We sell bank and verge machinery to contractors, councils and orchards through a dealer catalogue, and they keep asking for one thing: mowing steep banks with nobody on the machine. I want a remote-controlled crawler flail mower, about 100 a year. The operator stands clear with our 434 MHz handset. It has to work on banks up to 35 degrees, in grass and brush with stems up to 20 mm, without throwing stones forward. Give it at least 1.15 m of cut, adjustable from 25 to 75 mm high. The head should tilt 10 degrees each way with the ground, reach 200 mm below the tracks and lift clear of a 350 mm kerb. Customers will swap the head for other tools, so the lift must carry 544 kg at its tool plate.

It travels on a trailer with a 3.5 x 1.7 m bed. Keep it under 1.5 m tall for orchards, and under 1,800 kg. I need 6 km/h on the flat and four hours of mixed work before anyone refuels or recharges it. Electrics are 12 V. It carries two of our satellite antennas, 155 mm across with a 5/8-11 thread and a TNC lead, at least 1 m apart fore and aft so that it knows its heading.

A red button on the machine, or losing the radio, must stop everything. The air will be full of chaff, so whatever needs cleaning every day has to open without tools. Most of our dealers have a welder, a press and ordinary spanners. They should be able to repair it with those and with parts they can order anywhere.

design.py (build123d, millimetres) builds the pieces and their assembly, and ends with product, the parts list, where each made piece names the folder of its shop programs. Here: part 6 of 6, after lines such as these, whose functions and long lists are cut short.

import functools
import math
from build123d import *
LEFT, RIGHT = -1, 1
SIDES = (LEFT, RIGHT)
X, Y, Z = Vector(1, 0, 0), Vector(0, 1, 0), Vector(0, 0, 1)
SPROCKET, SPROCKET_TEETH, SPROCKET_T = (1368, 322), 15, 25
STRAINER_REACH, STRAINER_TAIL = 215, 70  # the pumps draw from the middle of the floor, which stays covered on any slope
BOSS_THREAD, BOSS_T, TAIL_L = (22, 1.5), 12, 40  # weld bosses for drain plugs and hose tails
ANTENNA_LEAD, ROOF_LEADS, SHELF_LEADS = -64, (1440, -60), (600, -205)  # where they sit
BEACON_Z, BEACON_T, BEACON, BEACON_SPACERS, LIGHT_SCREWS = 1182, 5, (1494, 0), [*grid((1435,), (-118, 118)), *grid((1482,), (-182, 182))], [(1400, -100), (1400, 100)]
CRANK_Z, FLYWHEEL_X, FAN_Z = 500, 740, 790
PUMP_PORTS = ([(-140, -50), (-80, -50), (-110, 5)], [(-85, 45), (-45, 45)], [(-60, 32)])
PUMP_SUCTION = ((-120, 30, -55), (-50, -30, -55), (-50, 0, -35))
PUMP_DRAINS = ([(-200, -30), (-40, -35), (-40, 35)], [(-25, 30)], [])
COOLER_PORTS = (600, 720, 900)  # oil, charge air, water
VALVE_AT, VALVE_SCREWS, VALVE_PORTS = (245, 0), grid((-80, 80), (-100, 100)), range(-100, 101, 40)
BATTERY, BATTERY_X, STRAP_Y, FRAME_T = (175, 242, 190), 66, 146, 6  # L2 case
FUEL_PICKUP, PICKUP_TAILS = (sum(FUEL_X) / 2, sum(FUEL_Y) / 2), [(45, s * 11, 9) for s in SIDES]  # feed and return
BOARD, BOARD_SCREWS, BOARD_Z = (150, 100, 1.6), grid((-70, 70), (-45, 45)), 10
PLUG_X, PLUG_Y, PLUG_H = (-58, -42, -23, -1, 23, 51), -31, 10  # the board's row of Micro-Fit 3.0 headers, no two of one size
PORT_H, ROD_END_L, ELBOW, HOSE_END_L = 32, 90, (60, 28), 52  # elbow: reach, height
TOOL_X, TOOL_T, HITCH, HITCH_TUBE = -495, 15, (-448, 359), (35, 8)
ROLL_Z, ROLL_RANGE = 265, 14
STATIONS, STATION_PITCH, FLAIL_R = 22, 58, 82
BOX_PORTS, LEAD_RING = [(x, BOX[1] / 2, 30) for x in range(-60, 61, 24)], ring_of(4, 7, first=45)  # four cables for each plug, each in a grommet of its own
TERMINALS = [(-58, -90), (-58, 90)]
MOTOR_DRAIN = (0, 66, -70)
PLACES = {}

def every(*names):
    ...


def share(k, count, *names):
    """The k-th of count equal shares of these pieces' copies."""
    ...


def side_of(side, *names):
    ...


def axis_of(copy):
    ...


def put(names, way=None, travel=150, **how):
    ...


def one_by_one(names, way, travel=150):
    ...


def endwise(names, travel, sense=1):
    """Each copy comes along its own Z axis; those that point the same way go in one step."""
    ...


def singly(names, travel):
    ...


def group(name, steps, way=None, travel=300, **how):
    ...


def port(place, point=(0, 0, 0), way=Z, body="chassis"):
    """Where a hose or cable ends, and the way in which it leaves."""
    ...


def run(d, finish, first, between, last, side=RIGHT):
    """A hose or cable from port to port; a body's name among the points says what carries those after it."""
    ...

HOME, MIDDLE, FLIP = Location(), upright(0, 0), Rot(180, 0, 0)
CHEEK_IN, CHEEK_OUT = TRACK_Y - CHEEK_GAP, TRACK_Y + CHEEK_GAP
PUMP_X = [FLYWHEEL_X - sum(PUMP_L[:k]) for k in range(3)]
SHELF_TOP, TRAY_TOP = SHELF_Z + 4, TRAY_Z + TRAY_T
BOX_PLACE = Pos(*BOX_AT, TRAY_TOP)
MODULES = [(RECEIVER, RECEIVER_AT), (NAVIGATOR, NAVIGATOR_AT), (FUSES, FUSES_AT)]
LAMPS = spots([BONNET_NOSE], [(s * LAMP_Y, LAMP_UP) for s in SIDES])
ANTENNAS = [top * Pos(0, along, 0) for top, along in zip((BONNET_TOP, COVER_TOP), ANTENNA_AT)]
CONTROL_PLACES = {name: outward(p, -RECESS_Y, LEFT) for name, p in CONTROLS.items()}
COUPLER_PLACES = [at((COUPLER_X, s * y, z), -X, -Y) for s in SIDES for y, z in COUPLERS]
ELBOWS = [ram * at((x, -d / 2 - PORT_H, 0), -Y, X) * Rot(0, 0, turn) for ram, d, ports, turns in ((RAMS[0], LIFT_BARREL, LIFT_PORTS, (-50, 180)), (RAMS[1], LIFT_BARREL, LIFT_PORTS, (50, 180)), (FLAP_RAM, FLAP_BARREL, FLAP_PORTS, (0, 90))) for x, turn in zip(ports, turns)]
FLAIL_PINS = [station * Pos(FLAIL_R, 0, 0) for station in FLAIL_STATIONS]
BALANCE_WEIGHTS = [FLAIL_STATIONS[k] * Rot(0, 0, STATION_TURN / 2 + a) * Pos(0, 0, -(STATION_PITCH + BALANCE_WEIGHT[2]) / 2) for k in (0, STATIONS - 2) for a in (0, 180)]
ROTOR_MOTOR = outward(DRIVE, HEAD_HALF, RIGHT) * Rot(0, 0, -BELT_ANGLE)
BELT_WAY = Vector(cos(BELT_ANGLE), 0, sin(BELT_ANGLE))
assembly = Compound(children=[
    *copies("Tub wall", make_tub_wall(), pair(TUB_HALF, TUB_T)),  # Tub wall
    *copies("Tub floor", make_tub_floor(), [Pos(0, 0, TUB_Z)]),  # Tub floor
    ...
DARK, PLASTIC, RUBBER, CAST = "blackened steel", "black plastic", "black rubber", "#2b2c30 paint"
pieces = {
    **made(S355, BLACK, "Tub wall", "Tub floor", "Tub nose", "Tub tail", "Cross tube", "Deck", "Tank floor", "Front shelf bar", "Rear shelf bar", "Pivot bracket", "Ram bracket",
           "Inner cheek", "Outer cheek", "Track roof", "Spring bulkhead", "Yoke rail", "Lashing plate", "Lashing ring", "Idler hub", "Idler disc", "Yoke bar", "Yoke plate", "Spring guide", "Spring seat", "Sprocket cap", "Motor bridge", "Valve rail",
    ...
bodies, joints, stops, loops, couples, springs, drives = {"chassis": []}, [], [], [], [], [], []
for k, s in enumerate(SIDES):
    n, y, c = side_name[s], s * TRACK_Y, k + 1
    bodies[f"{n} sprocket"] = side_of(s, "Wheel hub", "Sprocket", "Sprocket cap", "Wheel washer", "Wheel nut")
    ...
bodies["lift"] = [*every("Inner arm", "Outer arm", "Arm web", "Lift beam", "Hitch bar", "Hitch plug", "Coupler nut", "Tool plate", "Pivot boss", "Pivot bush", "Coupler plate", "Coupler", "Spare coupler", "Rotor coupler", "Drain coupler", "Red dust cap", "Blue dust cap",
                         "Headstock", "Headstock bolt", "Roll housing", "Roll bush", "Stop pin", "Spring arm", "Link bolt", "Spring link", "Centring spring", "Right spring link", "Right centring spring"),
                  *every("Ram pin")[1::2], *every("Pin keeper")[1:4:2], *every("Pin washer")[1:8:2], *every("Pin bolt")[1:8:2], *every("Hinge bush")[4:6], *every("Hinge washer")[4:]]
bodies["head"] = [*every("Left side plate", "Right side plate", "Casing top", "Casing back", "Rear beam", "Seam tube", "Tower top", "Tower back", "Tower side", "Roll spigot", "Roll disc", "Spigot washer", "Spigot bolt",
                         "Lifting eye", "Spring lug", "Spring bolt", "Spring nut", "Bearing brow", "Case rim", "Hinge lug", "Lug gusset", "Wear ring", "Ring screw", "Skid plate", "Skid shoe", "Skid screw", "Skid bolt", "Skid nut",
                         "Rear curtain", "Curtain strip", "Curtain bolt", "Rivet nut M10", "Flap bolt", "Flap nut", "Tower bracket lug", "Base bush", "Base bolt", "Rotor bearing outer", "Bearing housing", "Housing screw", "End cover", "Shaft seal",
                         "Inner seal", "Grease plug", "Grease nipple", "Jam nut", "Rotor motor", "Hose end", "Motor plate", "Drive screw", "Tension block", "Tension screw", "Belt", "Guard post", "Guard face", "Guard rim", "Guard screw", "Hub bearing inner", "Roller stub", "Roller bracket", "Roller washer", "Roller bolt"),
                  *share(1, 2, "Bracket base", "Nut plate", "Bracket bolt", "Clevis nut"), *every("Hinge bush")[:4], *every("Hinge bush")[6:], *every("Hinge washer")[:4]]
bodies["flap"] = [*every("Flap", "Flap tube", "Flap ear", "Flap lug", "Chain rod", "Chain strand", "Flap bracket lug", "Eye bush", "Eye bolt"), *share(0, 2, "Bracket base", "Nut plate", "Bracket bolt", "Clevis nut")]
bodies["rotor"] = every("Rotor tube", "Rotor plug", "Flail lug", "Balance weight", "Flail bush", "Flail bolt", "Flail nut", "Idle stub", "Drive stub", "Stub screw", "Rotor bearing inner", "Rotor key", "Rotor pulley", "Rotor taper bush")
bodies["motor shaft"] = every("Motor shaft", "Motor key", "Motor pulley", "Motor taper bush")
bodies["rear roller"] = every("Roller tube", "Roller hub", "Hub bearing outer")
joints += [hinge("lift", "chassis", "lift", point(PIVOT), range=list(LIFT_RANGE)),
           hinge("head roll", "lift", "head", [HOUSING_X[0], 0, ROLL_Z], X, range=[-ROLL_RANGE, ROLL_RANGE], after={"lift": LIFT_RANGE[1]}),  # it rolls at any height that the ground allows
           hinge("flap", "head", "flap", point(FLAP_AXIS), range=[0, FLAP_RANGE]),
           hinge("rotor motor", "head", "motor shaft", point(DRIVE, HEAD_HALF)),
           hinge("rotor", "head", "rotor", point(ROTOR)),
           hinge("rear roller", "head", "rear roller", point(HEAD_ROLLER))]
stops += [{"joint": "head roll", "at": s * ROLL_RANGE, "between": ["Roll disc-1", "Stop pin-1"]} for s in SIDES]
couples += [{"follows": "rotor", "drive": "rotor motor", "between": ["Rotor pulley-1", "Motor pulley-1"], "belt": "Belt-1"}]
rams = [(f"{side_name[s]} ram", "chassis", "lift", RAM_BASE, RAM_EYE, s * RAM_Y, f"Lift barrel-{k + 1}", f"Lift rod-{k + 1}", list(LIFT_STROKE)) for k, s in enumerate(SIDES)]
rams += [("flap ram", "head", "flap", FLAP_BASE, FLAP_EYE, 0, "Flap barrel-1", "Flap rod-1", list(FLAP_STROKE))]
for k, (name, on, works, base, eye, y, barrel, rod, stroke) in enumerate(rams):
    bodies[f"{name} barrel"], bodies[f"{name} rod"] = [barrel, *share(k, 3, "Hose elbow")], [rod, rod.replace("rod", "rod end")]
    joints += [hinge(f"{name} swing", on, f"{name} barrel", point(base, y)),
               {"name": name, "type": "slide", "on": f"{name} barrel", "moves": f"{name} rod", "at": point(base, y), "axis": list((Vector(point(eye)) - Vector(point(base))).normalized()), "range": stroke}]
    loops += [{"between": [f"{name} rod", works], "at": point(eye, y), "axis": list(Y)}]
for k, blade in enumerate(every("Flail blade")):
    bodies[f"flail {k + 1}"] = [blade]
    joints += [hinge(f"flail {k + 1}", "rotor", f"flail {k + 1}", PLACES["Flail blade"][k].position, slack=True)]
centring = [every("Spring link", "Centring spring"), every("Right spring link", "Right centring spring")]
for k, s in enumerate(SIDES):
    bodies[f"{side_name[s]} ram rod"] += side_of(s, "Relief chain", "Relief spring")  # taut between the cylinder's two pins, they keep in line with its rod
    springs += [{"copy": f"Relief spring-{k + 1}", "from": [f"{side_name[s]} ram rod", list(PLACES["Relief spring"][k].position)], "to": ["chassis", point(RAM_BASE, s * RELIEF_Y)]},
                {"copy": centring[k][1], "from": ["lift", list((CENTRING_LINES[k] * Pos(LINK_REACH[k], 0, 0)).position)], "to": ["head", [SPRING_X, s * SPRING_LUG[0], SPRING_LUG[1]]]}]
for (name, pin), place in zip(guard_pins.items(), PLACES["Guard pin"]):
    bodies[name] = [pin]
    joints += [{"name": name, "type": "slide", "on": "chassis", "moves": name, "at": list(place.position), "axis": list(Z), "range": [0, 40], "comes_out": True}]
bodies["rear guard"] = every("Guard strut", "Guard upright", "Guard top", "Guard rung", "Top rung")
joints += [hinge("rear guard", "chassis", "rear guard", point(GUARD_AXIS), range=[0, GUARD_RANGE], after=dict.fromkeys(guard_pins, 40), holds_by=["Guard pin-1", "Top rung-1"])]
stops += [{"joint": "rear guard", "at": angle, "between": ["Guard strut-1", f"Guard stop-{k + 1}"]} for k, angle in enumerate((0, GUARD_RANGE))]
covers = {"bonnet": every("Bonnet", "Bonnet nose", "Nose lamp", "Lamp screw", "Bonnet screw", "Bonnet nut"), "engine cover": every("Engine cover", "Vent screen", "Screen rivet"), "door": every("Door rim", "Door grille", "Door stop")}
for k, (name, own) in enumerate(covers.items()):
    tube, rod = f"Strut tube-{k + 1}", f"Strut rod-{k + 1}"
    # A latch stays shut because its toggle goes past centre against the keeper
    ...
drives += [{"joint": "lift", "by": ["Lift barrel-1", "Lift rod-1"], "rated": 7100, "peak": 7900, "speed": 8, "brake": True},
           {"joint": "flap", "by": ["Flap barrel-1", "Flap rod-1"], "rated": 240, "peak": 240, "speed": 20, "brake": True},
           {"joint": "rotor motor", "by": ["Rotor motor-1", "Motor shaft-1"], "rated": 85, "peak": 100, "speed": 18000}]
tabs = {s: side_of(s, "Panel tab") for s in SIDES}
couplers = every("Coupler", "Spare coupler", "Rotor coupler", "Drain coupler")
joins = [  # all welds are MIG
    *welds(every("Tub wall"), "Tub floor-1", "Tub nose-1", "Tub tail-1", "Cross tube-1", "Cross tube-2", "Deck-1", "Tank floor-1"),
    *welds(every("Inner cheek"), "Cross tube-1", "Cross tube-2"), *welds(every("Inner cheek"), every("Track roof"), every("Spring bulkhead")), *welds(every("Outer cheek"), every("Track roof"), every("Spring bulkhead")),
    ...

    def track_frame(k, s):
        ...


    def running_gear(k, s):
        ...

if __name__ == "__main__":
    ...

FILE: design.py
    def cover_fittings(k):
        """Two hinges and two keepers of the k-th cover."""
        steps = [step for a, b in zip(share(k, 3, "Hinge strap"), share(k, 3, "Hinge leaf")) for step in put([a, b], axis_of(a), 30)]
        return steps + endwise(share(k, 3, "Hinge screw"), 25) + endwise(share(k, 3, "Hinge nut"), 15) + endwise(share(k, 6, "Rivet nut M4"), 15) + endwise(share(k, 3, "Keeper"), 20) + endwise(share(k, 3, "Keeper screw"), 15)

    def strut(k):
        return put(f"Strut lug-{k + 1}", -Z, 200) + put(share(k, 2, "Strut tube", "Strut rod"), -Z, 250) + put(f"Strut screw-{k + 1}", path=[[0, 25, 0], [0, 0, -250]])

    def pump_on(k, name, back):
        """A pump is lowered, pushed onto its spline and screwed from both sides."""
        screws = [step for s, screw in zip(SIDES, every("Pump screw", "Gear pump screw")[2 * k:]) for step in put(screw, path=[[-37, 0, 0], [45 - back, 40 * s, 0], [0, 0, 600]])]
        return put(name, path=[[-back, 0, 0], [0, 0, 700]]) + screws

    def bearing_set(k, s):
        """Bearing and seal go into the housing on the bench; a sleeve on the inner ring, through the open end, then presses the set onto its stub."""
        steps = put(f"Bearing housing-{k + 1}") + put(side_of(s, "Rotor bearing inner", "Rotor bearing outer"), -Y * s, 80) + put(f"Inner seal-{k + 1}", -Y * s, 60)
        return group(f"rotor bearing {k + 1}", steps, Y * s, 170)

    def flail(k):
        pair_of_blades = put(f"Flail bush-{k + 1}") + endwise(share(k, STATIONS, "Flail blade"), 20)
        return group(f"flail {k + 1}", pair_of_blades, Plane(FLAIL_PINS[k]).x_dir, 60) + endwise([f"Flail bolt-{k + 1}"], 55) + endwise([f"Flail nut-{k + 1}"], 25)

    shelf_nuts = [side_of(s, "Rivet nut M8")[2] for s in SIDES]
    oil_tank = (put("Tank floor-1") + put("Tank boss-1", -Z) + put("Oil tank shell-1", Z) + group("gauge side", put("Oil tank left-1") + endwise(every("Gauge boss"), 20), -Y) + put("Oil tank right-1", Y)
                + endwise(["Filler neck-1", "Filter pad-1", "Tank pad-1", *every("Tank outlet"), *every("Tank boss")[2:]], 30) + put("Front shelf bar-1", X) + put("Nose plate-1", Z))
    # Each weldment is welded in a jig, the track frames on dummy axles 0.5 over length (the axle bolts draw that up), and coated before anything is pressed or screwed on
    chassis = (put("Tub floor-1") + put(every("Valve rail"), Z) + put("Tub nose-1", -X) + put("Tub tail-1", X) + put("Tub wall-1", -Y) + put("Tub wall-2", Y) + put(every("Cross tube"), Y, 800)
               + put(every("Motor bridge", "Ram bracket", "Pivot bracket"), Z) + endwise([f"Pin keeper-{n}" for n in (1, 3, 5, 6)], 20) + group("oil tank", oil_tank, Z) + put("Deck-1", Z)
               + put(every("Hoop post"), Z) + put("Rear shelf bar-1", -X, 60) + put(every("Hoop brace"), Z) + put("Hoop bar-1", X, 60) + put("Strut bracket-1", -Z, 60) + put(every("Pillar post"), Z) + put("Pillar arch-1", Z, 700)
               + endwise([t for s in SIDES for t in tabs[s][1:]], 40) + track_frame(0, LEFT) + track_frame(1, RIGHT)
               + endwise([c for c in every("Rivet nut M8", "Rivet nut M6") if c not in shelf_nuts] + every("Rivet nut M4")[16:] + ["Roof grommet-1"], 20))
    lift_frame = (put("Lift beam-1") + put("Inner arm-1", -Y) + put("Inner arm-2", Y) + put("Tool plate-1", -X) + put(side_of(LEFT, "Arm web"), -Y) + put(side_of(RIGHT, "Arm web"), Y)
                  + put("Outer arm-1", -Y) + put("Outer arm-2", Y) + endwise(every("Pivot boss"), 150) + put("Hitch bar-1", -Y, 700) + put(every("Coupler plate"), Z) + endwise(every("Pin keeper")[1:4:2], 20)
                  + endwise(every("Pivot bush"), 50, -1) + endwise(every("Hitch plug"), 20))
    lift = (group("lift frame", lift_frame, -X, 900) + endwise(every("Pivot pin"), 150) + [step for s in SIDES for step in put(side_of(s, "Lift barrel", "Lift rod", "Lift rod end"), Z)] + endwise(every("Hose elbow")[:4], 20) + endwise(every("Ram pin"), 90)
            + [step for s in SIDES for step in put(side_of(s, "Relief chain", "Relief spring"), Y * s, 60)] + endwise(every("Pin washer"), 10) + endwise(every("Pin bolt"), 22)
            + endwise(couplers, 110) + endwise(every("Coupler nut"), 92) + put(every("Red dust cap", "Blue dust cap"), in_place="tied"))  # stretched over the couplers
    fuel_tank = (put("Shelf-1") + put("Tank boss-2", -Z, 30) + put("Fuel tank shell-1", Z) + put("Fuel tank end-1", -X) + put("Fuel tank end-2", X) + put("Heat shield-1", X)
                 + put(["Filler neck-2", "Tank pad-2", "Battery frame-1", *every("Tray post")], Z, 300) + endwise([tabs[s][0] for s in SIDES], 40)
                 + endwise([*shelf_nuts, "Shelf grommet-1", "Drain plug-2", "Tank gasket-2"], 20) + put("Fuel pickup-1", Z, 300) + endwise(share(1, 2, "Tank screw"), 20))
    tray = (put("Tray-1") + put(["Driver box-1", "Receiver-1", "Navigator-1", "Fuse box-1"], Z) + endwise(every("Module screw"), 20) + put("Driver board-1", Z, 60) + endwise(every("Board screw"), 50)
            + put("Driver lid-1", Z, 30) + endwise(every("Lid screw"), 20))
    power = (put("Valve block-1", path=[[0, 0, 10], [20, 0, 0], [0, 0, 500]]) + endwise(every("Valve screw"), 500)
             + endwise(every("Strainer"), 260) + endwise(["Drain plug-1"], 30) + one_by_one(["Tank gasket-1", "Tank lid-1"], X, 200) + endwise(every("Hose tail"), 200) + endwise(share(0, 2, "Tank screw"), 20)
             + endwise(every("Rubber mount"), 30) + endwise(every("Mount nut"), 20) + put(["Engine-1", "Fan-1"], Z, 900) + put("Cooler-1", X, 300) + singly(every("Mount bolt"), 40)
             + put("Baffle seal-1", X, 100) + put("Cooler baffle-1", X, 100) + endwise(every("Baffle screw"), 25)
             + put(["Air filter-1", "Silencer-1"], Z, 350) + endwise(every("Canister screw"), 250)
             + pump_on(0, "Track pump-1", 100) + pump_on(1, "Rotor pump-1", 45) + pump_on(2, "Gear pump-1", 45)
             + group("fuel tank", fuel_tank, path=[[0, 0, 10], [-44, 0, 0], [0, 0, 250], [-50, 0, 0], [0, 0, 350]]) + put(every("Shelf screw"), path=[[0, 0, 380], [-60, 0, 0], [0, 0, 200]]) + put("Return filter-1", Z, 250) + endwise(every("Filter screw"), 20) + endwise(every("Filler cap"), 40)
             + put("Level gauge-1", -Y, 12) + endwise(every("Gauge screw"), 38) + put("Battery-1", Z, 300) + put("Battery strap-1", Z, 300) + endwise(every("Strap screw"), 20)
             + group("tray", tray, Z) + endwise(every("Tray screw"), 20) + put("Battery fuse-1", Z, 30))
    casing = (put("Casing top-1") + put("Casing back-1", Z) + put(["Rear beam-1", "Seam tube-1"], -Z) + put("Left side plate-1", -Y) + put("Right side plate-1", Y) + put("Tower back-1", Z) + put("Roll spigot-1", X) + put("Roll disc-1", X)
              + put(every("Tower side"), Z) + group("tower top", put("Tower top-1") + put("Nut plate-2", -Z), Z) + put(every("Lifting eye", "Hinge lug", "Spring lug"), Z) + put(every("Lug gusset"), Z, 80) + put("Bearing brow-1", -Y) + put("Case rim-1", Z)
              + put(["Tension block-1", *every("Guard post")], Y) + endwise(every("Rivet nut M10"), 25))
    rotor = (put("Rotor tube-1") + endwise(every("Rotor plug"), 50, -1) + [step for k in range(STATIONS) for step in put(share(k, STATIONS, "Flail lug"), Plane(FLAIL_PINS[k]).x_dir, 40)]
             + [step for name, place in zip(every("Balance weight"), BALANCE_WEIGHTS) for step in put(name, Plane(place).x_dir, 60)]  # only after the balancing run
             + [step for k in range(STATIONS) for step in flail(k)])
    roller = put("Roller tube-1") + endwise(every("Roller hub"), 50) + [step for k, s in enumerate(SIDES) for step in put(side_of(s, "Hub bearing inner", "Hub bearing outer"), Y * s, 40)
                                                                         + group(f"roller bracket {k + 1}", put(f"Roller bracket-{k + 1}") + put(f"Roller stub-{k + 1}", -Y * s, 30), Y * s, 60)]
    flap = put("Flap-1") + put("Flap ear-1", -Y) + put("Flap ear-2", Y) + put(every("Flap lug"), Z) + put("Flap tube-1", -Z) + put("Nut plate-1", -Z) + put(every("Chain strand"), -Z, 60) + put("Chain rod-1", Y, 1400)
    headstock = put("Headstock-1") + put(["Roll housing-1", "Stop pin-1", *every("Spring arm")], -X, 200) + endwise(every("Roll bush"), 50, -1)
    head = (casing + put("Wear ring-1", Y, 30) + put("Wear ring-2", -Y, 30) + endwise(every("Ring screw"), 25) + group("rotor", rotor, -Z, 400) + endwise(["Idle stub-1", "Drive stub-1"], 120) + endwise(every("Stub screw"), 80)
            + bearing_set(0, LEFT) + bearing_set(1, RIGHT)
            + endwise(every("Housing screw"), 40) + endwise(["End cover-1", "Shaft seal-1"], 100) + endwise(["Grease plug-1", "Grease nipple-1"], 12)
            + put("Motor plate-1", Y) + put(["Rotor motor-1", "Motor shaft-1"], -Y, 185) + endwise(every("Drive screw"), 230) + group("tensioner", put("Tension screw-1") + endwise(["Jam nut-1"], 35, -1), axis_of("Tension screw-1"), 42) + put("Rotor key-1", X, 15) + put("Motor key-1", BELT_WAY, 15)
            + put(["Rotor pulley-1", "Rotor taper bush-1"], Y, 70) + put(["Motor pulley-1", "Motor taper bush-1"], Y, 70) + put("Belt-1", in_place="wound")  # an endless belt, slid on with the motor's pulley
            + group("rear roller", roller, -Z, 250) + endwise(every("Roller washer"), 10) + endwise(every("Roller bolt"), 25)
            + [step for k, s in enumerate(SIDES) for step in group(f"skid {k + 1}", put(f"Skid plate-{k + 1}") + put(f"Skid shoe-{k + 1}", -Z), Y * s, 120)] + endwise(every("Skid screw", "Skid bolt"), 35) + endwise(every("Skid nut"), 20)
            + group("belt guard", put("Guard face-1") + one_by_one(every("Guard rim"), -Y), Y) + endwise(every("Guard screw"), 20)
            + put("Rear curtain-1", X, 30) + put("Curtain strip-1", X, 30) + endwise(every("Curtain bolt"), 35)
            + group("flap", flap, -X) + endwise(every("Hinge bush")[:4], 20) + endwise(every("Flap bolt"), 45) + endwise(every("Hinge washer")[:4], 25) + endwise(every("Flap nut"), 25)
            + [step for k, lug in enumerate(("Flap bracket lug", "Tower bracket lug")) for step in group(f"bracket {k + 1}", put(f"Bracket base-{k + 1}") + put(every(lug), axis_of(f"Bracket base-{k + 1}")), Z)]
            + endwise(every("Bracket bolt"), 30) + group("flap ram", put(["Flap barrel-1", "Flap rod-1", "Flap rod end-1"]) + endwise(["Eye bush-1", "Base bush-1"], 60), Z)
            + endwise(every("Hose elbow")[4:], 20) + endwise(["Eye bolt-1", "Base bolt-1"], 105) + endwise(every("Clevis nut"), 35)
            + group("headstock", headstock, X) + put("Spigot washer-1", X, 30) + endwise(every("Spigot bolt"), 40)
            + endwise(every("Hinge bush")[4:6], 15) + put(every("Hinge bush")[6:], Z, 40)
            + [step for names in centring for step in put(names, in_place="opened")]  # hooked on with the head rolled to that side
            + endwise(every("Hinge washer")[4:], 15) + endwise(every("Link bolt"), 35)
            + endwise(every("Spring bolt"), 50) + [step for s in SIDES for step in put(side_of(s, "Spring nut"), path=[[-22, 0, 0], [0, -150 * s, 0], [0, 0, 300]])] + endwise(every("Hose end"), 30))
    controls = every("Display", "Isolator", "Charging socket", "Key switch", "Stop button", "Pilot lamp")
    left_panel = put("Control panel-1") + put("Recess floor-1", -Z) + put("Left front panel-1", -Y) + endwise(share(6, 12, "Rivet nut M4"), 15) + endwise(controls, 60) + endwise(every("Control nut", "Pilot lamp nut"), 50)
    bonnet = (put("Bonnet-1") + endwise(["Bonnet nose-1"], 50) + endwise(every("Nose lamp"), 30, -1) + endwise(every("Lamp screw"), 15) + endwise(["Antenna grommet-1"], 10) + endwise(["Antenna-1"], 30) + endwise(["Antenna bolt-1"], 30)
              + singly(["Bonnet screw-1", "Bonnet nut-1"], 15) + cover_fittings(0) + strut(0))
    engine_cover = put("Engine cover-1") + put("Vent screen-1", Y, 60) + endwise(every("Screen rivet"), 15) + endwise(["Antenna grommet-2"], 10) + endwise(["Antenna-2"], 30) + endwise(["Antenna bolt-2"], 30) + cover_fittings(1) + strut(1)
    frame = put(every("Guard upright")[:1]) + put(every("Guard rung"), X, 60) + put("Guard upright-2", Y) + put(every("Guard strut"), -Z) + put(every("Guard top"), Z) + put("Top rung-1", X, 60) + endwise(every("Guard bush"), 40)
    guard = put("Guard foot-1") + put(every("Guard lug"), X) + put(every("Guard stop"), X)
    hood = (group("left panel", left_panel, -Y) + put("Right front panel-1", Y) + endwise(share(7, 12, "Rivet nut M4"), 15) + [step for k, s in enumerate(SIDES) for step in group(f"rear panel {k + 1}", put(f"Rear panel-{k + 1}") + put(f"Edge trim-{k + 1}", Z, 30), Y * s, 40)] + endwise(every("Panel screw"), 25)
            + group("bonnet", bonnet, Z, 400) + put("Strut screw-3", path=[[0, 25, 0], [105, 0, 0], [0, 0, 300]])
            + group("engine cover", engine_cover, Z, 400) + put("Strut screw-4", path=[[0, 25, 0], [37, 0, 20], [0, 560, 0]]) + group("door", put("Door rim-1") + put("Door grille-1", X) + put("Door stop-1", Y) + cover_fittings(2), X)
            + endwise(every("Leaf screw"), 25) + [step for n in range(6) for step in put(share(n, 6, "Latch", "Latch lever"), axis_of(f"Latch-{n + 1}"), 30)] + endwise(every("Latch screw"), 15)
            + group("guard foot", guard, X) + endwise(every("Guard bolt"), 25) + group("rear guard", frame, Plane(PLACES["Guard strut"][0]).x_dir, 400) + endwise(every("Guard hinge bolt"), 60) + endwise(every("Guard nut"), 25)
            + put(every("Beacon spacer"), Z) + group("beacon plate", put("Beacon plate-1") + put("Aerial-1", Z, 30) + endwise(["Aerial nut-1"], 20), Z) + endwise(every("Spacer screw"), 70) + endwise(every("Guard pin"), 45)
            + put("Light bar-1", -X, 120) + endwise(every("Light screw"), 20) + put(["Beacon-1", "Beacon lens-1"], Z) + endwise(every("Beacon screw"), 20))

    def fixed(x, y, z, way):
        return port(HOME, (x, y, z), way)

    def valve(k, side):
        return port(PLACES["Valve block"][0], (VALVE_PORTS[k], side * 75, 55), Y * side)

    def pump_port(k, n, side=RIGHT):
        x, z = PUMP_PORTS[k][n]
        return fixed(PUMP_X[k] + x, side * (54 if k == 2 else 72), CRANK_Z + z, Y * side)

    def slanted(place, start, way, length):
        return port(place, Vector(start) + Vector(way).normalized() * length, way)

    def suction(k):
        return slanted(Pos(PUMP_X[k], 0, CRANK_Z), PUMP_SUCTION[k], (-1, 0, -1), 45)

    def case_drain(k, n):
        return port(Pos(PUMP_X[k], 0, CRANK_Z), (*PUMP_DRAINS[k][n], -82), -Z)

    def case_return(k):
        return port(PLACES["Hose tail"][k], (0, 0, TAIL_L))

    def fuel_tail(k):
        return port(PLACES["Fuel pickup"][0], PICKUP_TAILS[k], X)

    def pole_fuse(x):
        return port(PLACES["Battery fuse"][0], (x, 37, 30))

    def outlet(k):
        return port(PLACES["Strainer"][k], (0, 0, STRAINER_TAIL))

    def coupling(k, front=False):
        return port(COUPLER_PLACES[k], (0, 0, 160 if front else -95), Z if front else -Z, "lift")

    def elbow(k):
        return port(ELBOWS[k], (ELBOW[0], 0, ELBOW[1]), X, f"{rams[k // 2][0]} barrel")

    def core(k, side):
        return fixed(1365, side * 260, COOLER_PORTS[k], -X)

    def gland(k, n):
        """The n-th of four cables that pass the driver box's entry frame to the board's k-th plug."""
        x, y, z = BOX_PORTS[k]
        dx, dz = LEAD_RING[n]
        on_plug = port(BOX_PLACE, (PLUG_X[k] + dx, PLUG_Y - 1.5 + dz / 2, BOARD_Z + BOARD[2] + PLUG_H), (0, -2, 1 + dz / 6))
        return [on_plug, *(port(BOX_PLACE, (x + dx, -y - out, z + dz), -Y) for out in (-6, 10))]

    def plug(k, x=0, y=0):
        size, place = MODULES[k]
        return fixed(place[0] + x, place[1] + y, TRAY_TOP + size[2] + 12, Z)

    def antenna_lead(k):
        return [port(ANTENNAS[k], spot, way, list(covers)[k]) for spot, way in (((0, -48, 11), -Y), ((0, ANTENNA_LEAD - 1, -6), -Z))]

    def control(name, x=0, y=0):
        return port(CONTROL_PLACES[name], (x, y, -45), -Z)

    # Oil: each pump draws through its strainer. The tracks and the rotor have closed circuits. The track pump's 25 bar charge pressure releases the brakes, through the
    # valve on that pump, which vents them to its case. The gear pump circulates freely through the open-centre block, the cooler and the filter until lift or flap is
    # worked; the spare couplers lie in parallel with the flap's. The wheel motors drain to the track pump's case; both piston pumps and the rotor motor drain straight
    # to the tank, each by its own hose (under 1 bar when cold). Fuel leaves and returns through the tank's top, and runs on the engine's cool side. Air goes from the
    # filter through the turbocharger and the cooler to the inlet. Hoses and cables are tied to the frame every 300 mm; ties, clips and most hose ends aren't drawn
    hoses = [
        run(21, RUBBER, coupling(2, True), [(-640, -310, 520), "head", (-810, -350, 445), (-945, -355, 410), (-1010, -255, 420)], elbow(5)),
        run(21, RUBBER, coupling(0, True), [(-630, -275, 510), "head", (-785, -310, 470), (-930, -185, 470), (-870, -30, 495)], elbow(4)),
        run(25, RUBBER, coupling(4, True), [(-610, 225, 500), "head", (-795, 165, 460), (-855, 255, 475), (-785, 360, 530), (-725, 425, 520)], port(PLACES["Hose end"][0], (0, 0, HOSE_END_L), Z, "head")),
        run(25, RUBBER, coupling(6, True), [(-640, 230, 550), "head", (-730, 215, 535), (-770, 270, 500), (-685, 420, 485)], port(PLACES["Hose end"][1], (0, 0, HOSE_END_L), Z, "head")),
        run(17, RUBBER, coupling(7, True), [(-630, 290, 465), "head", (-715, 350, 420), (-722, 480, 365)], port(ROTOR_MOTOR, MOTOR_DRAIN, -Z, "head")),
        run(27, RUBBER, pump_port(1, 0), [(460, 185, 545), (500, 300, 550), (435, 385, 565), (200, 345, 555), "lift", (-45, 320, 515)], coupling(6)),
        run(27, RUBBER, pump_port(1, 1), [(525, 220, 580), (525, 300, 602), (435, 390, 600), (200, 330, 595), "lift", (-50, 270, 550)], coupling(4)),
        run(17, RUBBER, coupling(0), ["chassis", (0, -228, 515), (170, -205, 505), (255, -150, 400), (265, -145, 270)], valve(3, LEFT)),
        run(17, RUBBER, coupling(1), ["chassis", (0, -228, 465), (140, -210, 450), (187, -155, 370), (190, -130, 255)], valve(1, LEFT)),
        run(17, RUBBER, coupling(2), ["chassis", (0, -232, 492), (155, -205, 480), (222, -152, 395), (225, -145, 270)], valve(2, LEFT)),
        run(17, RUBBER, coupling(3), ["chassis", (0, -232, 442), (125, -207, 430), (150, -165, 375), (143, -135, 262)], valve(0, LEFT)),
        run(17, RUBBER, coupling(5), ["chassis", (0, 225, 445), (125, 202, 440), (150, 165, 370), (143, 135, 262)], valve(0, RIGHT)),
        run(17, RUBBER, coupling(7), ["chassis", (60, 245, 515), (180, 250, 565), (235, 200, 555), (225, 135, 515)], case_return(2)),  # 700 long: its free loop keeps four diameters of radius with the lift right down
        run(19, RUBBER, pump_port(2, 0), [(268, 125, 500), (255, 160, 440), (205, 150, 350), (188, 135, 262)], valve(1, RIGHT)),
        run(36, RUBBER, outlet(1), [], suction(2)),
        run(36, RUBBER, outlet(0), [(315, -45, 350)], suction(1)),
        run(36, RUBBER, outlet(2), [(295, 80, 385), (475, 60, 360)], suction(0)),
        run(24, RUBBER, case_drain(0, 0), [(520, -65, 378), (420, -115, 395), (280, -110, 430)], case_return(0)),
        run(24, RUBBER, case_drain(1, 0), [(450, 45, 392), (400, 100, 415), (280, 110, 432)], case_return(1)),
        run(19, RUBBER, valve(3, RIGHT), [(265, 160, 265), (360, 170, 320), (560, 130, 305), (1100, 150, 305), (1235, 160, 445), (1270, 240, 585)], core(0, RIGHT)),
        run(19, RUBBER, core(0, LEFT), [(1270, -240, 580), (1235, -160, 450), (1095, -150, 305), (600, -120, 310), (380, -150, 550), (150, -205, 610), (20, -185, 665), (-55, -70, 660)], fixed(-90, 34, 665, (1, -1, 0))),
        run(12, RUBBER, fuel_tail(0), [(530, 28, 886), (655, -30, 885), (695, -40, 855), (702, -50, 780), (750, -60, 730)], fixed(810, -60, 725, -X)),
        run(12, RUBBER, fuel_tail(1), [(535, 50, 886), (658, -8, 885), (695, -18, 855), (700, -25, 775), (750, -30, 728)], fixed(810, -30, 725, -X)),
        run(45, RUBBER, fixed(812, -190, 903, (-1, 1.2, 0)), [(738, -65, 890), (728, 50, 795), (800, 165, 715)], fixed(960, 190, 690, -X)),
        run(38, RUBBER, fixed(1070, 190, 690, X), [(1245, 255, 705)], core(1, RIGHT)),
        run(38, RUBBER, core(1, LEFT), [(1215, -290, 760)], fixed(1120, -237, 792, (1, -0.6, -0.2))),
        *(hose for k, s in enumerate(SIDES) for hose in [
            run(32, RUBBER, fixed(1215, s * 112, 860, Y * s), [(1245, 230, 880)], core(2, s), s),
            run(15, RUBBER, elbow(2 * k), ["chassis", (240, 180, 500), (300, 150, 430), (345, 140, 275)], valve(5, s), s),
            run(15, RUBBER, elbow(2 * k + 1), ["chassis", (180, 270, 545), (290, 210, 560), (325, 170, 470), (305, 140, 275)], valve(4, s), s),
            run(24, RUBBER, pump_port(0, 0, s), [(615, 204, 395), (720, 305, 350), (1000, 312, 345)], fixed(SPROCKET[0] - 80, s * (CHEEK_IN - 175), SPROCKET[1] + 22, -X), s),
            run(24, RUBBER, pump_port(0, 1, s), [(672, 204, 380), (790, 290, 305), (1000, 308, 300)], fixed(SPROCKET[0] - 80, s * (CHEEK_IN - 175), SPROCKET[1] - 22, -X), s),
            run(13, RUBBER, pump_port(0, 2, s), [(650, 135, 490), (730, 172, 420), (850, 180, 372), (1100, 180, 365), (1255, 204, 370)], fixed(SPROCKET[0] - 25, s * (CHEEK_IN - 200), SPROCKET[1] + 15, -Y * s), s),
            run(15, RUBBER, case_drain(0, k + 1), [(715, 95, 325), (850, 155, 350), (1155, 170, 340), (1260, 204, 350)], fixed(SPROCKET[0] + 20, s * (CHEEK_IN - 200), SPROCKET[1] + 5, -Y * s), s)]),
    ]

    # Supply: 12 V from the 60 Ah battery; the engine is the earth. Three pole fuses: 250 A through one pole of the isolator to the starter (35 mm2); 40 A through the other
    # to the fuse box (10 mm2); 80 A to the 60 A alternator (16 mm2), which so never loses the battery. The key works the fuse box's relay, which feeds the driver board
    # (25 A, J3): with the key out nothing draws. The board's rails: 12 V for the lamps' switches; 12 V behind 1.1 A resettable fuses for panel (J1), stop loop (J2), receiver
    # and navigator (J3) and pickups (J6); 12 V behind two stop relays in series for all coils and the engine's run input; 5 V and 3.3 V, 0.3 A, for logic.
    # Each of the stop button's two contacts (J2) feeds one relay's coil. The processor holds the first relay in, the receiver's own stop contact (J3) the second, and the
    # processor reads the rail behind each. Either centres the pumps, shuts the brakes and stops the engine.
    # One high-side switch with its own resettable fuse for each load, so that a wire chafed to earth shuts it off: track pumps, 4 coils, and rotor pump, 2 coils, 1.2 A each
    # under PWM with a shunt for each pump, and brake valve (J5); lift 2, flap 2 and float, 1.5 A each (J6); nose lamps (J2); light bar, beacon, engine run and start (J4).
    # Two pilot lamps (J1) have a MOSFET each; the third shows the key's relay, from the fuse box.
    # Inputs: both speed pickups (J6), fuel level (J1). CAN: display (J1), receiver and navigator (J3), engine (J4). The receiver's aerial stands on the beacon's plate.
    RED = "red plastic"
    wires = [
        run(12, RED, pole_fuse(0), [(60, -65, 885), (180, -75, 900), (270, -105, 890)], control("knob", -5, -4)),
        run(7, RED, pole_fuse(15), [(70, -50, 880), (180, -58, 905), (275, -95, 908)], control("knob", -4, 6)),
        run(12, RED, control("knob", 6, -4), [(345, -120, 884), (435, -170, 855), (565, -180, 730), (740, -185, 665)], fixed(815, -175, 625, -X)),
        run(12, PLASTIC, port(PLACES["Battery"][0], (*TERMINALS[1], BATTERY[2])), [(70, 75, 875), (200, 20, 883), (340, -50, 883), (515, -60, 882), (655, -65, 883), (697, -72, 858), (708, -82, 805), (750, -92, 755)], fixed(810, -92, 745, -X)),
        run(8, RED, pole_fuse(-15), [(40, -85, 880), (150, -125, 860), (230, -150, 760), (420, -160, 725), (560, -160, 705), (740, -205, 690), (950, -215, 690)], fixed(1080, -200, 670, -X)),
        run(7, RED, control("knob", 5, 6), [(305, -110, 915), (400, 30, 975), (520, 50, 995)], plug(2, -15, 5)),
        run(5, PLASTIC, control("key"), [(400, -140, 830), (362, -138, 890), (362, -118, 960), (455, 15, 972), (530, 38, 980)], plug(2, -15, -5)),
        run(6, PLASTIC, control("socket"), [(375, -132, 890), (380, -125, 960), (470, 20, 985), (545, 45, 990)], plug(2, 0, -5)),
        run(8, PLASTIC, plug(2, 0, 5), [(610, 65, 1000), (720, 60, 950)], fixed(815, 60, 860, -X)),
        run(7, RED, gland(2, 0), [(485, -150, 970), (505, -90, 995), (575, 20, 990)], plug(2, 14)),
        run(6, PLASTIC, gland(2, 1), [(470, -148, 955), (455, -105, 985), (430, 80, 1000)], plug(0)),
        run(6, PLASTIC, gland(2, 2), [(470, -165, 960), (520, -90, 1000), (555, 100, 1000)], plug(1, -14)),
        run(5, PLASTIC, gland(0, 1), [(405, -158, 910), (325, -140, 825)], control("display")),
        run(4, PLASTIC, gland(0, 2), [(415, -140, 915), (385, -135, 884), (372, -80, 891), (360, 20, 888)], port(PLACES["Fuel pickup"][0], (-40, 0, 9), -X)),
        run(4, PLASTIC, gland(0, 3), [(438, -150, 900), (445, -160, 870)], port(PLACES["Pilot lamp"][0], (0, 0, -22), -Z)),
        run(4, PLASTIC, gland(0, 0), [(425, -170, 915), (360, -160, 825)], port(PLACES["Pilot lamp"][1], (0, 0, -22), -Z)),
        run(4, PLASTIC, port(PLACES["Pilot lamp"][2], (0, 0, -22), -Z), [(415, -165, 885), (385, -140, 950), (395, -110, 975), (480, 15, 990), (555, 40, 995)], plug(2, 7, -5)),
        run(6, PLASTIC, gland(1, 3), [(465, -148, 895), (462, -137, 830)], control("stop")),
        run(5, PLASTIC, gland(1, 0), [(480, -155, 975), (620, -120, 1000), (655, -105, 1040), "bonnet", (600, -100, 1052), (520, -100, 1042), (300, -100, 1005), (0, -100, 945)], port(LAMPS[1], (0, 0, -36), -Z, "bonnet")),
        run(5, PLASTIC, gland(1, 1), [(465, -145, 975), (610, -80, 1000), (655, -50, 1040), "bonnet", (600, -30, 1052), (520, -10, 1042), (300, 50, 1005), (0, 90, 945)], port(LAMPS[0], (0, 0, -36), -Z, "bonnet")),
        run(5, PLASTIC, gland(3, 0), [(560, -150, 960), (725, -90, 1025), (1300, -60, 1090), (1425, -60, 1100), (1444, -58, 1140), (1475, -15, 1160)], port(PLACES["Beacon"][0], way=-Z)),
        run(5, PLASTIC, gland(3, 1), [(560, -160, 970), (720, -105, 1025), (1300, -70, 1090), (1430, -56, 1115), (1439, -58, 1140)], fixed(LIGHT_SCREWS[0][0] + 14, -60, BEACON_Z - 14, X)),
        run(4, PLASTIC, port(PLACES["Aerial"][0], (0, 0, -14), -Z), [(1545, -62, 1156), (1470, -66, 1160), (1441, -64, 1140), (1425, -72, 1108), (1300, -80, 1090), (720, -120, 1025), (520, 60, 1020)], plug(0, 14)),
        run(7, PLASTIC, gland(3, 3), [(570, -170, 920), (720, -110, 880)], fixed(815, -60, 850, -X)),
        run(6, PLASTIC, gland(4, 2), [(540, -165, 880), (590, -205, 660), (600, -195, 600), (625, -130, 585)], fixed(660, -45, 585, -Y)),
        run(6, PLASTIC, gland(4, 3), [(548, -155, 880), (600, -195, 665), (595, -190, 605), (565, -120, 585)], fixed(550, -45, 585, -Y)),
        run(6, PLASTIC, gland(4, 1), [(535, -175, 880), (585, -215, 665), (580, -205, 605), (480, -140, 585)], fixed(410, -45, 585, -Y)),
        run(5, PLASTIC, gland(4, 0), [(555, -170, 890), (607, -190, 665), (612, -188, 605), (690, -110, 585)], fixed(706, -30, 583, -Y)),
        run(7, PLASTIC, gland(5, 2), [(565, -175, 880), (595, -215, 640), (560, -170, 520), (400, -110, 400), (320, -10, 365)], port(PLACES["Valve block"][0], (60, 0, 140))),
        run(5, PLASTIC, gland(5, 3), [(580, -170, 880), (612, -212, 640), (640, -175, 520), (800, -185, 400), (1150, -188, 395), (1270, -204, 400)], fixed(SPROCKET[0], 200 - CHEEK_IN, SPROCKET[1] + 42, Y)),
        run(5, PLASTIC, gland(5, 0), [(595, -170, 875), (606, -200, 650), (616, -194, 600), (695, -120, 500), (720, 0, 380), (715, 150, 350), (855, 185, 385), (1150, 188, 395), (1270, 204, 400)], fixed(SPROCKET[0], CHEEK_IN - 200, SPROCKET[1] + 42, -Y)),
        run(5, PLASTIC, antenna_lead(0), [(-10, 5, 925), (330, 120, 1010), (520, 140, 1042), (600, 150, 1052), "chassis", (660, 155, 1025), (605, 145, 985)], plug(1)),
        run(5, PLASTIC, antenna_lead(1), [(915, 10, 1065), (800, 70, 1070), "chassis", (725, 110, 1020), (620, 125, 990)], plug(1, 14)),
    ]
    cables = hoses + wires

    product = {
        "name": "Remote-controlled crawler flail mower",
        "yearly": 100,
        "pieces": pieces, "bodies": bodies, "joins": joins, "joints": joints, "stops": stops, "loops": loops, "couples": couples, "springs": springs, "drives": drives, "cables": cables,
        "rolls": {"along": [-1, 0, 0], "wheels": [["rear roller", "Roller tube-1"]]},
        "tools": [{"on": "Tool plate-1", "at": [TOOL_X, 0, ROLL_Z], "payload_kg": 270}],  # with the head, the 544 kg that the lift is rated for
        "order": chassis + lift + running_gear(0, LEFT) + running_gear(1, RIGHT) + power + group("head", head, -X) + endwise(every("Headstock bolt"), 35) + hood,
        "show": [{"move": {"lift": 20, "flap": 30}, "seconds": 1.5},
                 {"move": {"head roll": 8, "rotor motor": 720}, "seconds": 1},
                 {"move": {"lift": 0, "head roll": 0, "flap": 0, "rotor motor": 2160}, "seconds": 1.5},
                 {"move": {"rotor motor": 5760, "left track": 400, "right track": 400, "roll": 1200}, "seconds": 2.5, "steady": True}],
        "spec": {"grams": 1450000,
                 "volts": 12,
                 "flows": [{"of": medium, "bar": 0.1, "in": list((neck * Pos(0, 0, 10)).position), "out": list(start - way * 8), "bore": bore}
                           for medium, neck, (_, start, way), bore in zip(("oil", "diesel"), PLACES["Filler neck"], (outlet(1), fuel_tail(0)), (18, 5))]},
    }
